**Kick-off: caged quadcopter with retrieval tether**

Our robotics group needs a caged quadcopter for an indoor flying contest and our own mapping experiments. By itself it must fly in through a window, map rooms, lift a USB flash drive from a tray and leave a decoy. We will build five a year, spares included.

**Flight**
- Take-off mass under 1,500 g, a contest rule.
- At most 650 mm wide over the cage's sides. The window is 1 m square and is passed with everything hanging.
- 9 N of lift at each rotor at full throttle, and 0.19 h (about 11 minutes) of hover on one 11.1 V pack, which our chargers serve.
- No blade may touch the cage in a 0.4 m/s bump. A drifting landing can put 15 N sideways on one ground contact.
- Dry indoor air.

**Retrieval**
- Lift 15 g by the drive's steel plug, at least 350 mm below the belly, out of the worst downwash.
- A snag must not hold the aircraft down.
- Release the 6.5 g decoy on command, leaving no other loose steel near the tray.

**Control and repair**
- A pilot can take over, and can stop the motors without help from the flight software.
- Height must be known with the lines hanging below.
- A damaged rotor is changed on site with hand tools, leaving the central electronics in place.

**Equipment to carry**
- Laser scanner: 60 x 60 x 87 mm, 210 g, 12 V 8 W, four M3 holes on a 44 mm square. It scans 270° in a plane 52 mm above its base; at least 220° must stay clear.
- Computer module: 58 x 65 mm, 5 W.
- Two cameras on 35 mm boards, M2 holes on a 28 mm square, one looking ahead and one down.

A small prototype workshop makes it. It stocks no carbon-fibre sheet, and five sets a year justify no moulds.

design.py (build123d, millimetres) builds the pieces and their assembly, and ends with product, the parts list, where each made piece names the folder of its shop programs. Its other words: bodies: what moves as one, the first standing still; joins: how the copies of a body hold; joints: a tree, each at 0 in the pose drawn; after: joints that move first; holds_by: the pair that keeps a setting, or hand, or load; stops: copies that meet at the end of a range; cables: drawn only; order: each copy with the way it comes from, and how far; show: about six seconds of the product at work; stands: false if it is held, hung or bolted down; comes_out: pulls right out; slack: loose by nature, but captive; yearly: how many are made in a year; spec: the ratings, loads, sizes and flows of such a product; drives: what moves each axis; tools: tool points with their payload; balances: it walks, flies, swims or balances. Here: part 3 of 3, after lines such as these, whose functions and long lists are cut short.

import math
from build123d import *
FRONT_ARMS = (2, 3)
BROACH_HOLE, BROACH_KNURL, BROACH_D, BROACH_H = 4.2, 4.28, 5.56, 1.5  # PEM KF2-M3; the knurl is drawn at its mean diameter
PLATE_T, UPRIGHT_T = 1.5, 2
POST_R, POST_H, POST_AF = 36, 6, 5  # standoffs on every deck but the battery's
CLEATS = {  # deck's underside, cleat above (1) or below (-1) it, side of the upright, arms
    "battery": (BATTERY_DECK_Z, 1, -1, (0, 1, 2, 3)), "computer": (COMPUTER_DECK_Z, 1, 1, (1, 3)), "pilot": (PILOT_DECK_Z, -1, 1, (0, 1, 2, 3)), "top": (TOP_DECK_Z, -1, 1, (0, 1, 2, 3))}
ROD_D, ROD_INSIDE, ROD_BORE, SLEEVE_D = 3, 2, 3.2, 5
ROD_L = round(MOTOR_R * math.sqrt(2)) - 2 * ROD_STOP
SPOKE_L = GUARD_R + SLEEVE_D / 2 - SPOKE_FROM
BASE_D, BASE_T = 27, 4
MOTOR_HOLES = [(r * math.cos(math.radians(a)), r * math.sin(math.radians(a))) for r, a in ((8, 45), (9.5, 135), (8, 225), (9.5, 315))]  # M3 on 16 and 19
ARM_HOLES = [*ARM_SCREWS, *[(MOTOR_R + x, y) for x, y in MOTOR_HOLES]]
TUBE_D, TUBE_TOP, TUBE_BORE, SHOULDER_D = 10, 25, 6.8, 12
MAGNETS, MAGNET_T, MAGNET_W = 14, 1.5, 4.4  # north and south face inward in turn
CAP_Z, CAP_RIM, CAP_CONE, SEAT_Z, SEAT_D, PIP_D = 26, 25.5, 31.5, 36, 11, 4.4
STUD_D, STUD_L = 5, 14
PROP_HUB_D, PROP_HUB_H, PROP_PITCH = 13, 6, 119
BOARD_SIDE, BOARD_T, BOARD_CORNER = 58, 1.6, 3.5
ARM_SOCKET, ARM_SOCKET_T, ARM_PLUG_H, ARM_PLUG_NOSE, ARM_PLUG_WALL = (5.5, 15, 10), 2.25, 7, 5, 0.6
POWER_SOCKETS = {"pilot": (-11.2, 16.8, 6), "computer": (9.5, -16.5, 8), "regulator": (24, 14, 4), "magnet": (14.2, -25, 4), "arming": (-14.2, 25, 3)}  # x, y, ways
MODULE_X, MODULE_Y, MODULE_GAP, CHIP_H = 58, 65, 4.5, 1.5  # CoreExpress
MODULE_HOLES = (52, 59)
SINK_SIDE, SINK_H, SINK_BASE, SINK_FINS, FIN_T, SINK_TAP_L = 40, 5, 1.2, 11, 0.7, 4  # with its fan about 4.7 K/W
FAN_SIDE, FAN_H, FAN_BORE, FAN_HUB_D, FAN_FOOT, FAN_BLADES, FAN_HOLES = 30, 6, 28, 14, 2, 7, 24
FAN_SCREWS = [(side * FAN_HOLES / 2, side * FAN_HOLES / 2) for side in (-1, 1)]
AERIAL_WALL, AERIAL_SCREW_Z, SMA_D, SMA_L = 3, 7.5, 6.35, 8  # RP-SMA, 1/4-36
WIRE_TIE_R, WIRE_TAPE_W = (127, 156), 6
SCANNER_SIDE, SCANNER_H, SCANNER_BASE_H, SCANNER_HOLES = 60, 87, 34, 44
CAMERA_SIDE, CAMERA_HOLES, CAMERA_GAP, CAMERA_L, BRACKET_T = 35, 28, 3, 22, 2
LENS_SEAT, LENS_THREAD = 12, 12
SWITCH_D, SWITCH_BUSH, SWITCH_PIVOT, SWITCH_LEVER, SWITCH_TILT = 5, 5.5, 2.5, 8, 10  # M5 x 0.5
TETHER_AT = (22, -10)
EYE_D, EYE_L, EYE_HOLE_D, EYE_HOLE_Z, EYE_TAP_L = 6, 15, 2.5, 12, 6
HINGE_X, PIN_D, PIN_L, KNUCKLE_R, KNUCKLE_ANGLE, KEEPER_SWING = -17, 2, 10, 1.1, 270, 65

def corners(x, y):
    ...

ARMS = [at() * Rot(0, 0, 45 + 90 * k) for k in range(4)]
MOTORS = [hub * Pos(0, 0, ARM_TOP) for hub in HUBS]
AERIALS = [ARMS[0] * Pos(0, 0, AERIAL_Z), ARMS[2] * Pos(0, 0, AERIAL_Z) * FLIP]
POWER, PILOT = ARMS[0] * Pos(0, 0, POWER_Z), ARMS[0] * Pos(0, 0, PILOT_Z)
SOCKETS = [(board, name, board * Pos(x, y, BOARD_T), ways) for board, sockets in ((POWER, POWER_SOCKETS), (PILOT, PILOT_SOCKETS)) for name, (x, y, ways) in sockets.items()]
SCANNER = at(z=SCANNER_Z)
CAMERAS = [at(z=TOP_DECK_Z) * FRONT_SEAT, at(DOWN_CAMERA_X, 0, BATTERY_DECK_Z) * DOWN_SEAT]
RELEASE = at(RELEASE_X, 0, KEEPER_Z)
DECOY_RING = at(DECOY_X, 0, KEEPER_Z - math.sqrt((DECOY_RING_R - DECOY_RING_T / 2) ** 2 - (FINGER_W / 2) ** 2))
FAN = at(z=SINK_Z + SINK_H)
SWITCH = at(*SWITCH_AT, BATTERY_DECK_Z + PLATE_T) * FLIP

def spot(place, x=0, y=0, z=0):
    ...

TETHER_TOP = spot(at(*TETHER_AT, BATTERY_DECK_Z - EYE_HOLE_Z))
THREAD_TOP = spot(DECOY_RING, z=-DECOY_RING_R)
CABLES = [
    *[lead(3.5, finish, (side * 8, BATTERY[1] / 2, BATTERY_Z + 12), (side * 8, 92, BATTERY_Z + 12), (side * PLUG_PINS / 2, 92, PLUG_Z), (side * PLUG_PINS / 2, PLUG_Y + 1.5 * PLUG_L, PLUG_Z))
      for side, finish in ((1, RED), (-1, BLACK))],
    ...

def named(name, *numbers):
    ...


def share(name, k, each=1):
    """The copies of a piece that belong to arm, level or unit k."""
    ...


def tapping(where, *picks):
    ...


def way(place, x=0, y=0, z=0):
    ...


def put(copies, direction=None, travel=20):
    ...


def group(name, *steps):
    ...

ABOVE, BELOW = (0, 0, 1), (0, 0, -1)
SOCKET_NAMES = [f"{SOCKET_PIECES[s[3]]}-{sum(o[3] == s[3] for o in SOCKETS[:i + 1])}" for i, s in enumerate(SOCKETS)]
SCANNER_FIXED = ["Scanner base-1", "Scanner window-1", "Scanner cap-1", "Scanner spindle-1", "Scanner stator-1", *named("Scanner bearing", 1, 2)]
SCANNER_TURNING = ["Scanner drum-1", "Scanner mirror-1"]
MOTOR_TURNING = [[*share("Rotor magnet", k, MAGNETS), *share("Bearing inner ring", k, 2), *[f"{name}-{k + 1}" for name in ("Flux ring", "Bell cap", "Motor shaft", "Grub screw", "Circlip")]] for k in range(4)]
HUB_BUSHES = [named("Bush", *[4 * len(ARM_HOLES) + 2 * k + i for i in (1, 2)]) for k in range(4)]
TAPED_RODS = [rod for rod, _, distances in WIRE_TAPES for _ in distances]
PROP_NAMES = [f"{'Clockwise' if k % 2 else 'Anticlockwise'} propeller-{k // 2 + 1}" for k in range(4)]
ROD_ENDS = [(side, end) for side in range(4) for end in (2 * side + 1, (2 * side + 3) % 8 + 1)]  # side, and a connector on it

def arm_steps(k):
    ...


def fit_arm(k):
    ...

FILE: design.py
def upright_screws(k, *decks):
    """They draw upright k on to the cleats of those decks."""
    return [put(tapping(f"{deck} uprights", arms.index(k)), way(ARMS[k], y=-side), 12) for deck, (_, _, side, arms) in CLEATS.items() if deck in decks and k in arms]


def standoff_steps(level):
    return [put(share("Standoff", level, 4), ABOVE), put(share("Standoff screw", level, 4), BELOW, 10)]


def cleat_steps(deck):
    levels = [level for level, (_, _, _, arms) in CLEATS.items() for _ in arms]
    up = CLEATS[deck][1]
    return [put([f"Cleat-{i + 1}" for i, level in enumerate(levels) if level == deck], (0, 0, up)), put(tapping(f"{deck} cleats"), (0, 0, -up))]


def board_steps(level, board):
    return [put(board, ABOVE), put(share("Standoff screw", level + 4, 4), ABOVE, 10)]


def camera_steps(i, bracket):
    look = way(CAMERAS[i], z=1)
    return group(f"camera {i + 1}", put(bracket), put([f"Camera-{i + 1}", f"Camera lens-{i + 1}"], look), put(share("Small screw", i, 4), -look, 20))


def aerial_steps(i):
    out = way(AERIALS[i], 1)
    return group(f"aerial {i + 1}", put(f"Aerial bracket-{i + 1}"), put(f"Aerial-{i + 1}", out), put(f"Aerial nut-{i + 1}", -out))


ORDER = [
    *[step for k in range(4) for step in arm_steps(k)],
    camera_steps(0, "Front camera bracket-1"), camera_steps(1, "Down camera bracket-1"), aerial_steps(0), aerial_steps(1),
    group("power board", put("Power board-1"), put(SOCKET_NAMES[:len(POWER_SOCKETS)], ABOVE), put(share("Arm socket", 0, 4), ABOVE)),
    group("autopilot", put("Autopilot-1"), put(SOCKET_NAMES[len(POWER_SOCKETS):], ABOVE)),
    group("lower plate", put("Lower plate-1"), put(share("Press nut", 0, 12), BELOW), put("Socket holder-1", BELOW, 30), put(tapping("holder top"), ABOVE), put("Battery socket-1", (0, 1, 0))),
    group("upper plate", put("Upper plate-1"), *standoff_steps(1), *board_steps(1, "@power board")),
    group("computer", put("Carrier board-1"), put(share("Standoff", 0, 4), BELOW), put(share("Standoff screw", 4, 4), ABOVE, 10), put("Computer module-1", ABOVE), put(share("Small screw", 2, 4), ABOVE),
          put("Heat sink-1", ABOVE), put(["Fan frame-1", "Fan rotor-1"], ABOVE), put(named("Small screw", 13, 14), ABOVE)),
    group("computer deck", put("Deck-1"), *cleat_steps("computer")),
    group("pilot deck", put("Deck-2"), *cleat_steps("pilot"), *standoff_steps(2), *board_steps(2, "@autopilot")),
    group("top deck", put("Deck-3"), *standoff_steps(3), *cleat_steps("top"), put("Serial radio-1", BELOW), put("Scanner regulator-1", ABOVE),
          put("@camera 1", BELOW), put(tapping("front camera"), ABOVE)),
    group("release", put("Electromagnet-1"), put("Pole shim-1", BELOW), put("Keeper guide-1", BELOW),
          {"put": ["Keeper-1"], "path": [[2.5, 0, 0], [0, 0, -20]]}, put("Hinge pin-1", (0, 1, 0))),
    group("battery deck", put("Battery deck-1"), *cleat_steps("battery"), put("@camera 2", BELOW), put(tapping("down camera"), ABOVE),
          put("Tether eye-1", BELOW), put("@release", BELOW), put(named("Short screw", 5, 6), ABOVE), put(named("Battery pad", 1, 2), ABOVE),
          put(["Arming switch-1", "Arming lever-1"], ABOVE), put("Switch nut-1", BELOW)),
    group("scanner", put("Scanner plate-1"), put(SCANNER_FIXED + SCANNER_TURNING, ABOVE), put(share("Short screw", 0, 4), BELOW)),
    group("mirror arm", put("Mirror arm-1"), put("Floor mirror-1", (0.7071, 0, -0.7071)), put("Compass-1", ABOVE)),
    group("pack", put("Battery-1"), put("Battery liner-1", BELOW)),
    group("pickup", put("Magnet cup-1"), put("Pickup magnet-1", BELOW)),
    group("rear guard", put("@corner 1"), put(named("Side rod", 1, 2), (-1, 0, 0)), put("@corner 2", (-1, 0, 0))),
    group("front guard", put("@corner 3"), put(named("Side rod", 5, 6), (1, 0, 0)), put("@corner 4", (1, 0, 0))),
    group("guard", put("@rear guard"), put(named("Side rod", 3, 4, 7, 8), (0, -1, 0)), put("@front guard", (0, -1, 0))),
    # The tower is built lying on one upright, so that the decks stand in its notches, and each is screwed fast before the next.
    # With all four arms in and screwed tight, epoxy fillets tie both centre plates to the uprights; release film round the arms' roots leaves them free to slide out.
    put("Upright-2"), put("@lower plate", way(ARMS[1], -1), 70), put("@upper plate", way(ARMS[1], -1), 70), *fit_arm(1),
    *[step for deck in ("computer", "battery", "pilot", "top") for step in (put(f"@{deck} deck", way(ARMS[1], -1), 70), *upright_screws(1, deck))],
    *[step for k in (3, 0, 2) for step in (put(f"Upright-{k + 1}", way(ARMS[k], 1), 40), *upright_screws(k, *CLEATS))],
    put(tapping("holder foot"), BELOW, 40),
    *[step for k in (3, 0, 2) for step in fit_arm(k)],
    *[{"put": [f"Arm plug-{k + 1}"], "path": [[0, 0, ARM_PLUG_NOSE + 2], [round(v, 3) for v in way(ARMS[k], 25, -25)]]} for k in range(4)],
    put("@computer", (0, -1, 0), 110), put(share("Standoff screw", 0, 4), BELOW, 40),
    *[step for i, place in enumerate(AERIALS) for step in (put(f"@aerial {i + 1}", way(place, 1), 30), put(tapping("aerials", 2 * i, 2 * i + 1), way(place, y=-1), 12))],
    *[step for k, arm in enumerate(ARMS) for step in (put(f"@leg {k + 1}", BELOW, 50), put(share("Leg screw", k, 2), way(arm, y=1), 12), put(share("Leg nut", k, 2), way(arm, y=-1), 12))],
    put("Sponge-1", BELOW, 60), put("Altimeter-1", BELOW, 30), put("Receiver-1", way(ARMS[0], y=-1)),
    *board_steps(3, "@scanner"), put("@mirror arm", ABOVE, 50),
    put("@guard", BELOW, 230), put(share("Guard screw", 0, 8), BELOW),
    {"put": ["Red tie-1", *share("Aerial tie", 0, len(WIRE_TIE_R))], "in_place": "tied"}, {"put": share("Aerial tape", 0, len(TAPED_RODS)), "in_place": "wound"},
    put(PROP_NAMES, ABOVE, 50), put(share("Propeller washer", 0, 4), ABOVE), put(share("Propeller nut", 0, 4), ABOVE),
    put("@pack", (0, 1, 0), 150), {"put": named("Battery strap", 1, 2), "in_place": "threaded"}, put("Battery plug-1", (0, 1, 0)),
    put("@pickup", (1, 0, 0)), {"put": ["Decoy ring-1"], "in_place": "threaded"}, put(["Decoy drive-1", "Decoy plug-1"], (1, 0, 0)),
]

# Every screw in a metal thread without a lock nut takes threadlock.
JOINS = [
    *[[a, f"{b}-{k + 1}", how] for k in range(4) for name, each, b, how in (
        ("Arm skin", 2, "Arm core", "glue"), ("Bush", len(ARM_HOLES), "Arm core", "glue"), ("Foot", 1, "Leg", "glue"), ("Arm plug", 1, "Arm socket", "press"),
        ("Cable tie", 2, "Motor controller", "tie"), ("Spoke", 3, "Spoke hub", "glue"), ("Lower connector", 2, "Guard corner", "glue"), ("Upper connector", 2, "Guard corner", "glue"),
        ("Spoke collar", 1, "Guard corner", "glue")) for a in share(name, k, each)],
    *[[bush_name, f"Spoke hub-{k + 1}", "glue"] for k in range(4) for bush_name in HUB_BUSHES[k]],
    *[[name, plate, "glue"] for name in share("Upright", 0, 4) for plate in ("Lower plate-1", "Upper plate-1")],
    *[[name, "Power board-1", "solder"] for name in share("Arm socket", 0, 4)],
    *[[name, "Motor controller-1", "tie"] for name in share("Aerial tie", 0, len(WIRE_TIE_R))],
    *[[f"Aerial tape-{i + 1}", rod_name, "glue"] for i, rod_name in enumerate(TAPED_RODS)],
    *[[f"{name}-{k + 1}", f"Arm skin-{2 * k + 2}", "glue"] for k in range(4) for name in ("Motor controller", "Motor plug")],
    *[[f"Red marker-{i + 1}", f"Arm core-{k + 1}", "glue"] for i, k in enumerate(FRONT_ARMS)],
    *[[f"Spoke-{3 * k + i + 1}", seat, "glue"] for k in range(4) for i, seat in enumerate((f"Lower connector-{2 * k + 2}", f"Spoke collar-{k + 1}", f"Lower connector-{2 * k + 1}"))],
    *[[f"Side rod-{2 * side + i + 1}", f"{level} connector-{end}", "glue"] for side, end in ROD_ENDS for i, level in enumerate(("Lower", "Upper"))],
    *[[nut, "Lower plate-1", "press"] for nut in share("Press nut", 0, 12)],
    *[[name, "Power board-1" if s[0] is POWER else "Autopilot-1", "solder"] for name, s in zip(SOCKET_NAMES, SOCKETS)],
    *[[a, b, "glue"] for a, b in (
        ("Heat sink-1", "Computer module-1"), ("Serial radio-1", "Deck-3"), ("Scanner regulator-1", "Deck-3"), ("Receiver-1", "Foot-1"), ("Sponge-1", "Foot-4"), ("Altimeter-1", "Sponge-1"),
        ("Mirror arm-1", "Scanner cap-1"), ("Floor mirror-1", "Mirror arm-1"), ("Compass-1", "Mirror arm-1"), ("Battery pad-1", "Battery deck-1"), ("Battery pad-2", "Battery deck-1"),
        ("Battery liner-1", "Battery-1"), ("Battery socket-1", "Socket holder-1"), ("Pickup magnet-1", "Magnet cup-1"),
        ("Pole shim-1", "Electromagnet-1"), ("Keeper guide-1", "Electromagnet-1"), ("Hinge pin-1", "Keeper guide-1"), ("Red tie-1", f"Arm core-{FRONT_ARMS[0] + 1}"))],
    *[[strap_name, "Battery-1", "tie"] for strap_name in named("Battery strap", 1, 2)],
    ["Battery plug-1", "Battery socket-1", "press"],
]


def made(folder, material, finish, **more):
    return {"folder": folder, "material": material, "finish": finish, **more}


def bought(name, material, finish, grams, **more):
    return {"bought": name, "material": material, "finish": finish, "grams": grams, **more}


def thread(d, pitch, start, end, male=False):
    return {"male": male, "d": d, "pitch": pitch, "from": list(start), "to": list(end)}


def tapped(d, pitch, places, depth):
    return [thread(d, pitch, spot(p), spot(p, z=depth)) for p in places]


LAMINATE, CARBON, NYLON = "phenolic laminate", "#19191b plastic", "#222224 plastic"
SCANNER_UNIT = "laser scanner UTM-30LX with brushless mirror motor, 270 degrees, 40 Hz, 12 V 8 W"
MOTOR_UNIT = "brushless outrunner motor 2213, 920 KV, 11.1 V 160 W, balanced"
FAN_UNIT = "axial fan 30 x 30 x 6, 5 V 0.5 W, 6 m3/h"
SWITCH_UNIT = "sub-miniature toggle switch M5, on-off, 28 V 1 A"
CAMERA_UNIT = "USB board camera 752 x 480 with M12 lens, 5 V 1 W"
DECOY_UNIT = "USB flash drive"

product = {
    "name": "Caged quadcopter with retrieval tether",
    "yearly": 5,
    "pieces": {
        **{name: made(name.lower().replace(" ", "_"), LAMINATE, CARBON) for name in ("Lower plate", "Upper plate", "Deck", "Battery deck", "Upright", "Scanner plate")},
        **{name: made(name.lower().replace(" ", "_"), "aluminium 7075-T6", "black anodised") for name in ("Arm skin", "Leg", "Guard corner")},
        **{name: made(name.lower().replace(" ", "_"), "PA12", NYLON) for name in (
            "Cleat", "Spoke hub", "Spoke collar", "Lower connector", "Upper connector", "Aerial bracket", "Front camera bracket", "Down camera bracket", "Socket holder", "Keeper guide")},
        "Arm core": made("arm_core", "spruce", "#4a4744 paint"),
        "Foot": made("foot", "foam", "#2e2928 rubber"),
        "Sponge": made("sponge", "foam", "#d8d4c4 rubber"),
        "Battery pad": made("battery_pad", "foam", "black rubber"),
        "Battery liner": made("battery_liner", "PC", "#c4c4c8 plastic"),
        "Pole shim": made("pole_shim", "PC", "black plastic"),
        "Mirror arm": made("mirror_arm", "PA12", "#dcdcd8 plastic"),
        "Tether eye": made("tether_eye", "aluminium 7075-T6", "aluminium", threads=[thread(3, 0.5, (0, 0, 0), (0, 0, -EYE_TAP_L))]),
        "Magnet cup": made("magnet_cup", "free-cutting steel 11SMnPb30", "zinc steel"),
        "Keeper": made("keeper", "steel DC01", "zinc steel"),
        "Power board": made("power_board", "FR4", "black plastic"),
        "Autopilot": made("autopilot", "FR4", "#6e1c20 plastic"),
        "Side rod": bought(f"pultruded carbon fibre tube {ROD_D} x {ROD_INSIDE} x {ROD_L}, sold cut to length", "carbon fibre", CARBON, 1.8),
        "Spoke": bought(f"pultruded carbon fibre tube {ROD_D} x {ROD_INSIDE} x {SPOKE_L:g}, sold cut to length", "carbon fibre", CARBON, 0.8),
        "Motor base": bought(MOTOR_UNIT, "aluminium", "black anodised", 5.7, threads=tapped(3, 0.5, [Pos(x, y) for x, y in MOTOR_HOLES], BASE_T)),
        "Bell cap": bought(MOTOR_UNIT, "aluminium", "black anodised", 5.6, threads=[thread(STUD_D, 0.8, (0, 0, SEAT_Z + STUD_L), (0, 0, SEAT_Z + PROP_HUB_H - 1), male=True)]),
        "Flux ring": bought(MOTOR_UNIT, "steel", "blackened steel", 8.9),
        "Motor shaft": bought(MOTOR_UNIT, "stainless steel", "stainless steel", 2),
        "Grub screw": bought(MOTOR_UNIT, "steel", "blackened steel", 0.14),
        "Circlip": bought(MOTOR_UNIT, "spring steel", "blackened steel", 0.09),
        "Bearing outer ring": bought(MOTOR_UNIT, "steel", "steel", 0.55),
        "Bearing inner ring": bought(MOTOR_UNIT, "steel", "steel", 0.25),
        "Stator core": bought(MOTOR_UNIT, "electrical steel", "#4c5a48 paint", 16),
        "Stator winding": bought(MOTOR_UNIT, "copper", "copper", 8),
        "Rotor magnet": bought(MOTOR_UNIT, "neodymium", "nickel", 0.64),
        "Anticlockwise propeller": bought("propeller 10 x 4.7, anticlockwise", "PA6-GF30", "#9a9e9a plastic", 9),
        "Clockwise propeller": bought("propeller 10 x 4.7, clockwise", "PA6-GF30", "#9a9e9a plastic", 9),
        "Motor controller": bought("brushless motor controller 11.1 V 20 A, two-wire bus", "FR4", "#1c1c22 plastic", 7),
        "Motor plug": bought("MR30 three-pole plug and socket, 15 A, 30 A peak", "PA6", "black plastic", 1.4),
        "Cable tie": bought("cable tie 2.5 x 100, nylon, 80 N", "pa66", "black plastic", 0.3, flexible=True),
        "Red marker": bought("red cloth tape 30 wide", "fabric", "#f0304c plastic", 0.3, flexible=True),
        "Red tie": bought("red cloth tape 5 wide", "fabric", "#f0304c plastic", 0.06, flexible=True),
        "Aerial tie": bought("cable tie 2.5 x 100, nylon, 80 N", "pa66", "black plastic", 0.3, flexible=True),
        "Aerial tape": bought("black cloth tape 6 wide", "fabric", "black plastic", 0.02, flexible=True),
        "Arm socket": bought("XT30 socket with two signal pins, upright, 15 A, 30 A peak", "PA6", "black plastic", 1.4),
        "Arm plug": bought("XT30 plug with two signal pins, 15 A, 30 A peak", "PA6", "black plastic", 1.3),
        "Small socket": bought("PicoBlade header with plug, 4 ways", "PA6", "#e4e0d4 plastic", 0.25),
        "Arming socket": bought("PicoBlade header with plug, 3 ways", "PA6", "#e4e0d4 plastic", 0.2),
        "Altimeter socket": bought("PicoBlade header with plug, 5 ways", "PA6", "#e4e0d4 plastic", 0.3),
        "Large socket": bought("PicoBlade header with plug, 6 ways", "PA6", "#e4e0d4 plastic", 0.35),
        "Computer socket": bought("PicoBlade header with plug, 8 ways", "PA6", "#e4e0d4 plastic", 0.45),
        "Carrier board": bought("CoreExpress carrier board with wireless LAN card, 5 V 2 W", "FR4", "#14301e plastic", 27.5, threads=tapped(2, 0.4, [Pos(0, 0, BOARD_T) * p for p in corners(*MODULE_HOLES)], MODULE_GAP)),
        "Computer module": bought("CoreExpress computer module, 1.6 GHz, 1 GB, 5 V 5 W", "FR4", "#14301e plastic", 26),
        "Heat sink": bought("finned heat sink 40 x 40 x 5 with thermal tape", "aluminium", "black anodised", 8.5, threads=tapped(2, 0.4, [Pos(x, y, SINK_H) for x, y in FAN_SCREWS], -SINK_TAP_L)),
        "Fan frame": bought(FAN_UNIT, "PBT-GF30", "black plastic", 2.7),
        "Fan rotor": bought(FAN_UNIT, "PBT-GF30", "dark grey plastic", 1.8),
        "Aerial": bought("stub aerial 2.4 GHz on RP-SMA bulkhead", "TPE", "black plastic", 6, threads=[thread(SMA_D, 0.706, (0, 0, 0), (0, 0, -SMA_L), male=True)]),
        "Aerial nut": bought("SMA nut 1/4-36", "brass", "brass", 0.4, threads=[thread(SMA_D, 0.706, (0, 0, 0), (0, 0, 2))]),
        "Serial radio": bought("serial radio module 2.4 GHz, 5 V 1 W", "FR4", "#1c2c58 plastic", 4),
        "Scanner regulator": bought("buck-boost regulator module 12 V 1 A", "FR4", "#14301e plastic", 4),
        "Receiver": bought("radio control receiver 72 MHz with 1 m wire, 5 V", "ABS", "white plastic", 7),
        "Compass": bought("three-axis compass module, 5 V", "ABS", "#16141e plastic", 3),
        "Scanner base": bought(SCANNER_UNIT, "aluminium", "#1a1816 paint", 132, threads=tapped(3, 0.5, corners(SCANNER_HOLES, SCANNER_HOLES), 7)),
        "Scanner window": bought(SCANNER_UNIT, "PC", "#140c10 plastic", 8),
        "Scanner cap": bought(SCANNER_UNIT, "PC", "#f2502c plastic", 24),
        "Scanner spindle": bought(SCANNER_UNIT, "aluminium", "aluminium", 12),
        "Scanner bearing": bought(SCANNER_UNIT, "steel", "steel", 1),
        "Scanner stator": bought(SCANNER_UNIT, "copper on electrical steel", "copper", 20),
        "Scanner drum": bought(SCANNER_UNIT, "PC", "#55585c plastic", 10),
        "Scanner mirror": bought(SCANNER_UNIT, "glass", "chrome", 2),
        "Floor mirror": bought("front-surface mirror 20 x 12 x 1", "glass", "chrome", 0.6),
        "Camera": bought(CAMERA_UNIT, "FR4", "#181c18 plastic", 8, threads=[
            *tapped(2, 0.4, corners(CAMERA_HOLES, CAMERA_HOLES), CAMERA_GAP + BOARD_T), thread(LENS_THREAD, 0.5, (0, 0, LENS_SEAT), (0, 0, LENS_SEAT - 4))]),
        "Camera lens": bought(CAMERA_UNIT, "glass", "black plastic", 4, threads=[thread(LENS_THREAD, 0.5, (0, 0, LENS_SEAT - 3), (0, 0, CAMERA_L - 5), male=True)]),
        "Altimeter": bought("ultrasonic range finder 0.3 to 5 m with analogue echo-envelope output, 3.3 V", "FR4", "black plastic", 5),
        "Battery": bought("lithium polymer pack, 3 cells, 11.1 V 4400 mAh 20C, with balance lead", "lithium polymer", "#c4c4c8 plastic", 320),  # the balance lead is left out
        "Battery strap": bought("hook-and-loop strap 16 x 200", "fabric", "black fabric", 1.5, flexible=True),
        "Battery socket": bought("XT90 socket, 90 A", "PA6", "#a01820 plastic", 7),
        "Battery plug": bought("XT90 plug, 90 A", "PA6", "#a01820 plastic", 7),
        "Arming switch": bought(SWITCH_UNIT, "brass", "nickel", 1.4, threads=[thread(SWITCH_D, 0.5, (0, 0, SWITCH_BUSH), (0, 0, 0), male=True)]),
        "Arming lever": bought(SWITCH_UNIT, "brass", "chrome", 0.35),
        "Switch nut": bought("panel nut M5 x 0.5", "brass", "nickel", 0.3, threads=[thread(SWITCH_D, 0.5, (0, 0, 0), (0, 0, 1.5))]),
        "Electromagnet": bought("holding electromagnet 18 x 11, 12 V 2 W, 15 N", "steel", "zinc steel", 15, threads=[thread(3, 0.5, (0, 0, 0), (0, 0, -6))]),
        "Pickup magnet": {"bought": "MAGNET 10x5"},
        "Hinge pin": {"bought": f"ISO2338 {PIN_D}x{PIN_L}"},
        "Decoy ring": bought("plastic ring 5 x 1", "acetal (POM)", "white plastic", 0.02),
        "Decoy drive": bought(DECOY_UNIT, "ABS", "#1c1c1c plastic", 5),
        "Decoy plug": bought(DECOY_UNIT, "steel", "nickel", 1.5),
        "Standoff": bought("hexagon standoff M2.5 x 6, female-female, aluminium", "aluminium", "black anodised", 0.27, threads=[thread(2.5, 0.45, (0, 0, 0), (0, 0, POST_H))]),
        "Bush": bought("aluminium round spacer M3 x 5, plain, outside 5", "aluminium", "aluminium", 0.15),
        "Guard screw": bought("flanged button head screw ISO 7380-2 M3 x 14", "steel", "blackened steel", 1.05, threads=[thread(3, 0.5, (0, 0, 0), (0, 0, -14), male=True)]),
        "Press nut": bought("knurled broaching nut M3 for laminate, PEM KF2", "steel", "zinc steel", 0.3, threads=[thread(3, 0.5, (0, 0, -PLATE_T), (0, 0, BROACH_H))]),
        "Propeller washer": {"bought": "ISO7089 M5"},
        "Propeller nut": {"bought": "ISO10511 M5"},
        **{name: {"bought": size, "finish": "blackened steel"} for name, size in (
            ("Motor screw", "ISO7380 M3x10"), ("Arm screw", "ISO7380 M3x12"), ("Leg screw", "ISO7380 M3x10"), ("Short screw", "ISO7380 M3x6"),
            ("Standoff screw", "ISO7380 M2.5x4"), ("Small screw", "ISO4762 M2x5"), ("Tapping screw", "TAPPING 2.2x6.5"), ("Leg nut", "ISO10511 M3"))},
    },
    "bodies": {
        "frame": ["Lower plate-1"],
        **{f"rotor {k + 1}": [PROP_NAMES[k], *MOTOR_TURNING[k], f"Propeller washer-{k + 1}", f"Propeller nut-{k + 1}"] for k in range(4)},
        "fan": ["Fan rotor-1"],
        "arming lever": ["Arming lever-1"],
        "scanner drum": SCANNER_TURNING,
        "pickup": ["Magnet cup-1", "Pickup magnet-1"],
        "keeper": ["Keeper-1"],
        "ring": ["Decoy ring-1"],
        "decoy": ["Decoy drive-1", "Decoy plug-1"],
    },
    "joins": JOINS,
    "joints": [
        *[{"name": f"rotor {k + 1}", "type": "hinge", "on": "frame", "moves": f"rotor {k + 1}", "at": list(spot(motor, z=TUBE_TOP / 2)), "axis": [0, 0, (-1) ** k]} for k, motor in enumerate(MOTORS)],
        {"name": "scan", "type": "hinge", "on": "frame", "moves": "scanner drum", "at": list(spot(SCANNER, z=14)), "axis": [0, 0, 1]},
        {"name": "fan", "type": "hinge", "on": "frame", "moves": "fan", "at": list(spot(FAN, z=FAN_H / 2)), "axis": [0, 0, 1]},
        {"name": "disarm", "type": "hinge", "on": "frame", "moves": "arming lever", "at": list(spot(SWITCH, z=SWITCH_PIVOT)), "axis": [-1, 0, 0], "range": [0, 2 * SWITCH_TILT],
         "holds_by": ["Arming lever-1", "Arming switch-1"]},
        {"name": "tether", "type": "ball", "on": "frame", "moves": "pickup", "at": list(TETHER_TOP), "axis": [0, 0, 1], "slack": True},
        {"name": "release", "type": "hinge", "on": "frame", "moves": "keeper", "at": list(spot(RELEASE, HINGE_X, 0, KNUCKLE_R)), "axis": [0, 1, 0], "range": [0, KEEPER_SWING],
         "holds_by": ["Keeper-1", "Electromagnet-1"]},
        {"name": "drop", "type": "slide", "on": "keeper", "moves": "ring", "at": list(spot(DECOY_RING)), "axis": [1, 0, 0], "range": [0, 8], "after": {"release": KEEPER_SWING},
         "comes_out": True, "slack": True, "holds_by": "load"},
        {"name": "thread", "type": "ball", "on": "ring", "moves": "decoy", "at": list(THREAD_TOP), "axis": [0, 0, 1], "slack": True},
    ],
    "stops": [{"joint": "release", "at": KEEPER_SWING, "between": ["Keeper-1", "Keeper guide-1"]}],
    # 920 KV gives 0.0104 N m an ampere: 0.1 N m at 10 A, 0.15 at 15 A; 7,300 rpm under the propeller's load, and 9 N of thrust
    "drives": [
        *[{"joint": f"rotor {k + 1}", "by": [f"Stator core-{k + 1}", f"Rotor magnet-{k * MAGNETS + 1}"], "rated": 0.1, "peak": 0.15, "speed": 7300 * 6} for k in range(4)],
        {"joint": "scan", "by": ["Scanner stator-1", "Scanner drum-1"], "rated": 0.005, "peak": 0.01, "speed": 40 * 360},  # torques estimated
    ],
    "tools": [{"on": "Pickup magnet-1", "at": [*TETHER_AT, 0], "payload_kg": 0.015}],
    "balances": True,
    "stands": False,
    "cables": CABLES,
    "order": ORDER,
    "show": [
        {"move": {**{f"rotor {k + 1}": 1080 * (i + 1) for k in range(4)}, "scan": 540 * (i + 1), "fan": 1080 * (i + 1), **work}, "seconds": 1, "steady": True}
        for i, work in enumerate(({"tether.tilt": 12, "tether.lean": 0}, {"tether.tilt": 0, "tether.lean": 6}, {"tether.tilt": -12, "tether.lean": 0}, {"tether.tilt": 0},
                                  {"release": KEEPER_SWING, "thread.tilt": -KEEPER_SWING}, {"drop": 7}))
    ],
    # Mass and hover power are estimates; with cables, glue and the named foams the take-off mass stays under the contest's 1,500 g
    "spec": {"grams": 1484, "size": [588, 588, None], "volts": 11.1, "watts": 200, "run_hours": 0.19, "loads": [{"on": name, "newtons": 9, "way": [0, 0, 1]} for name in PROP_NAMES]},
}
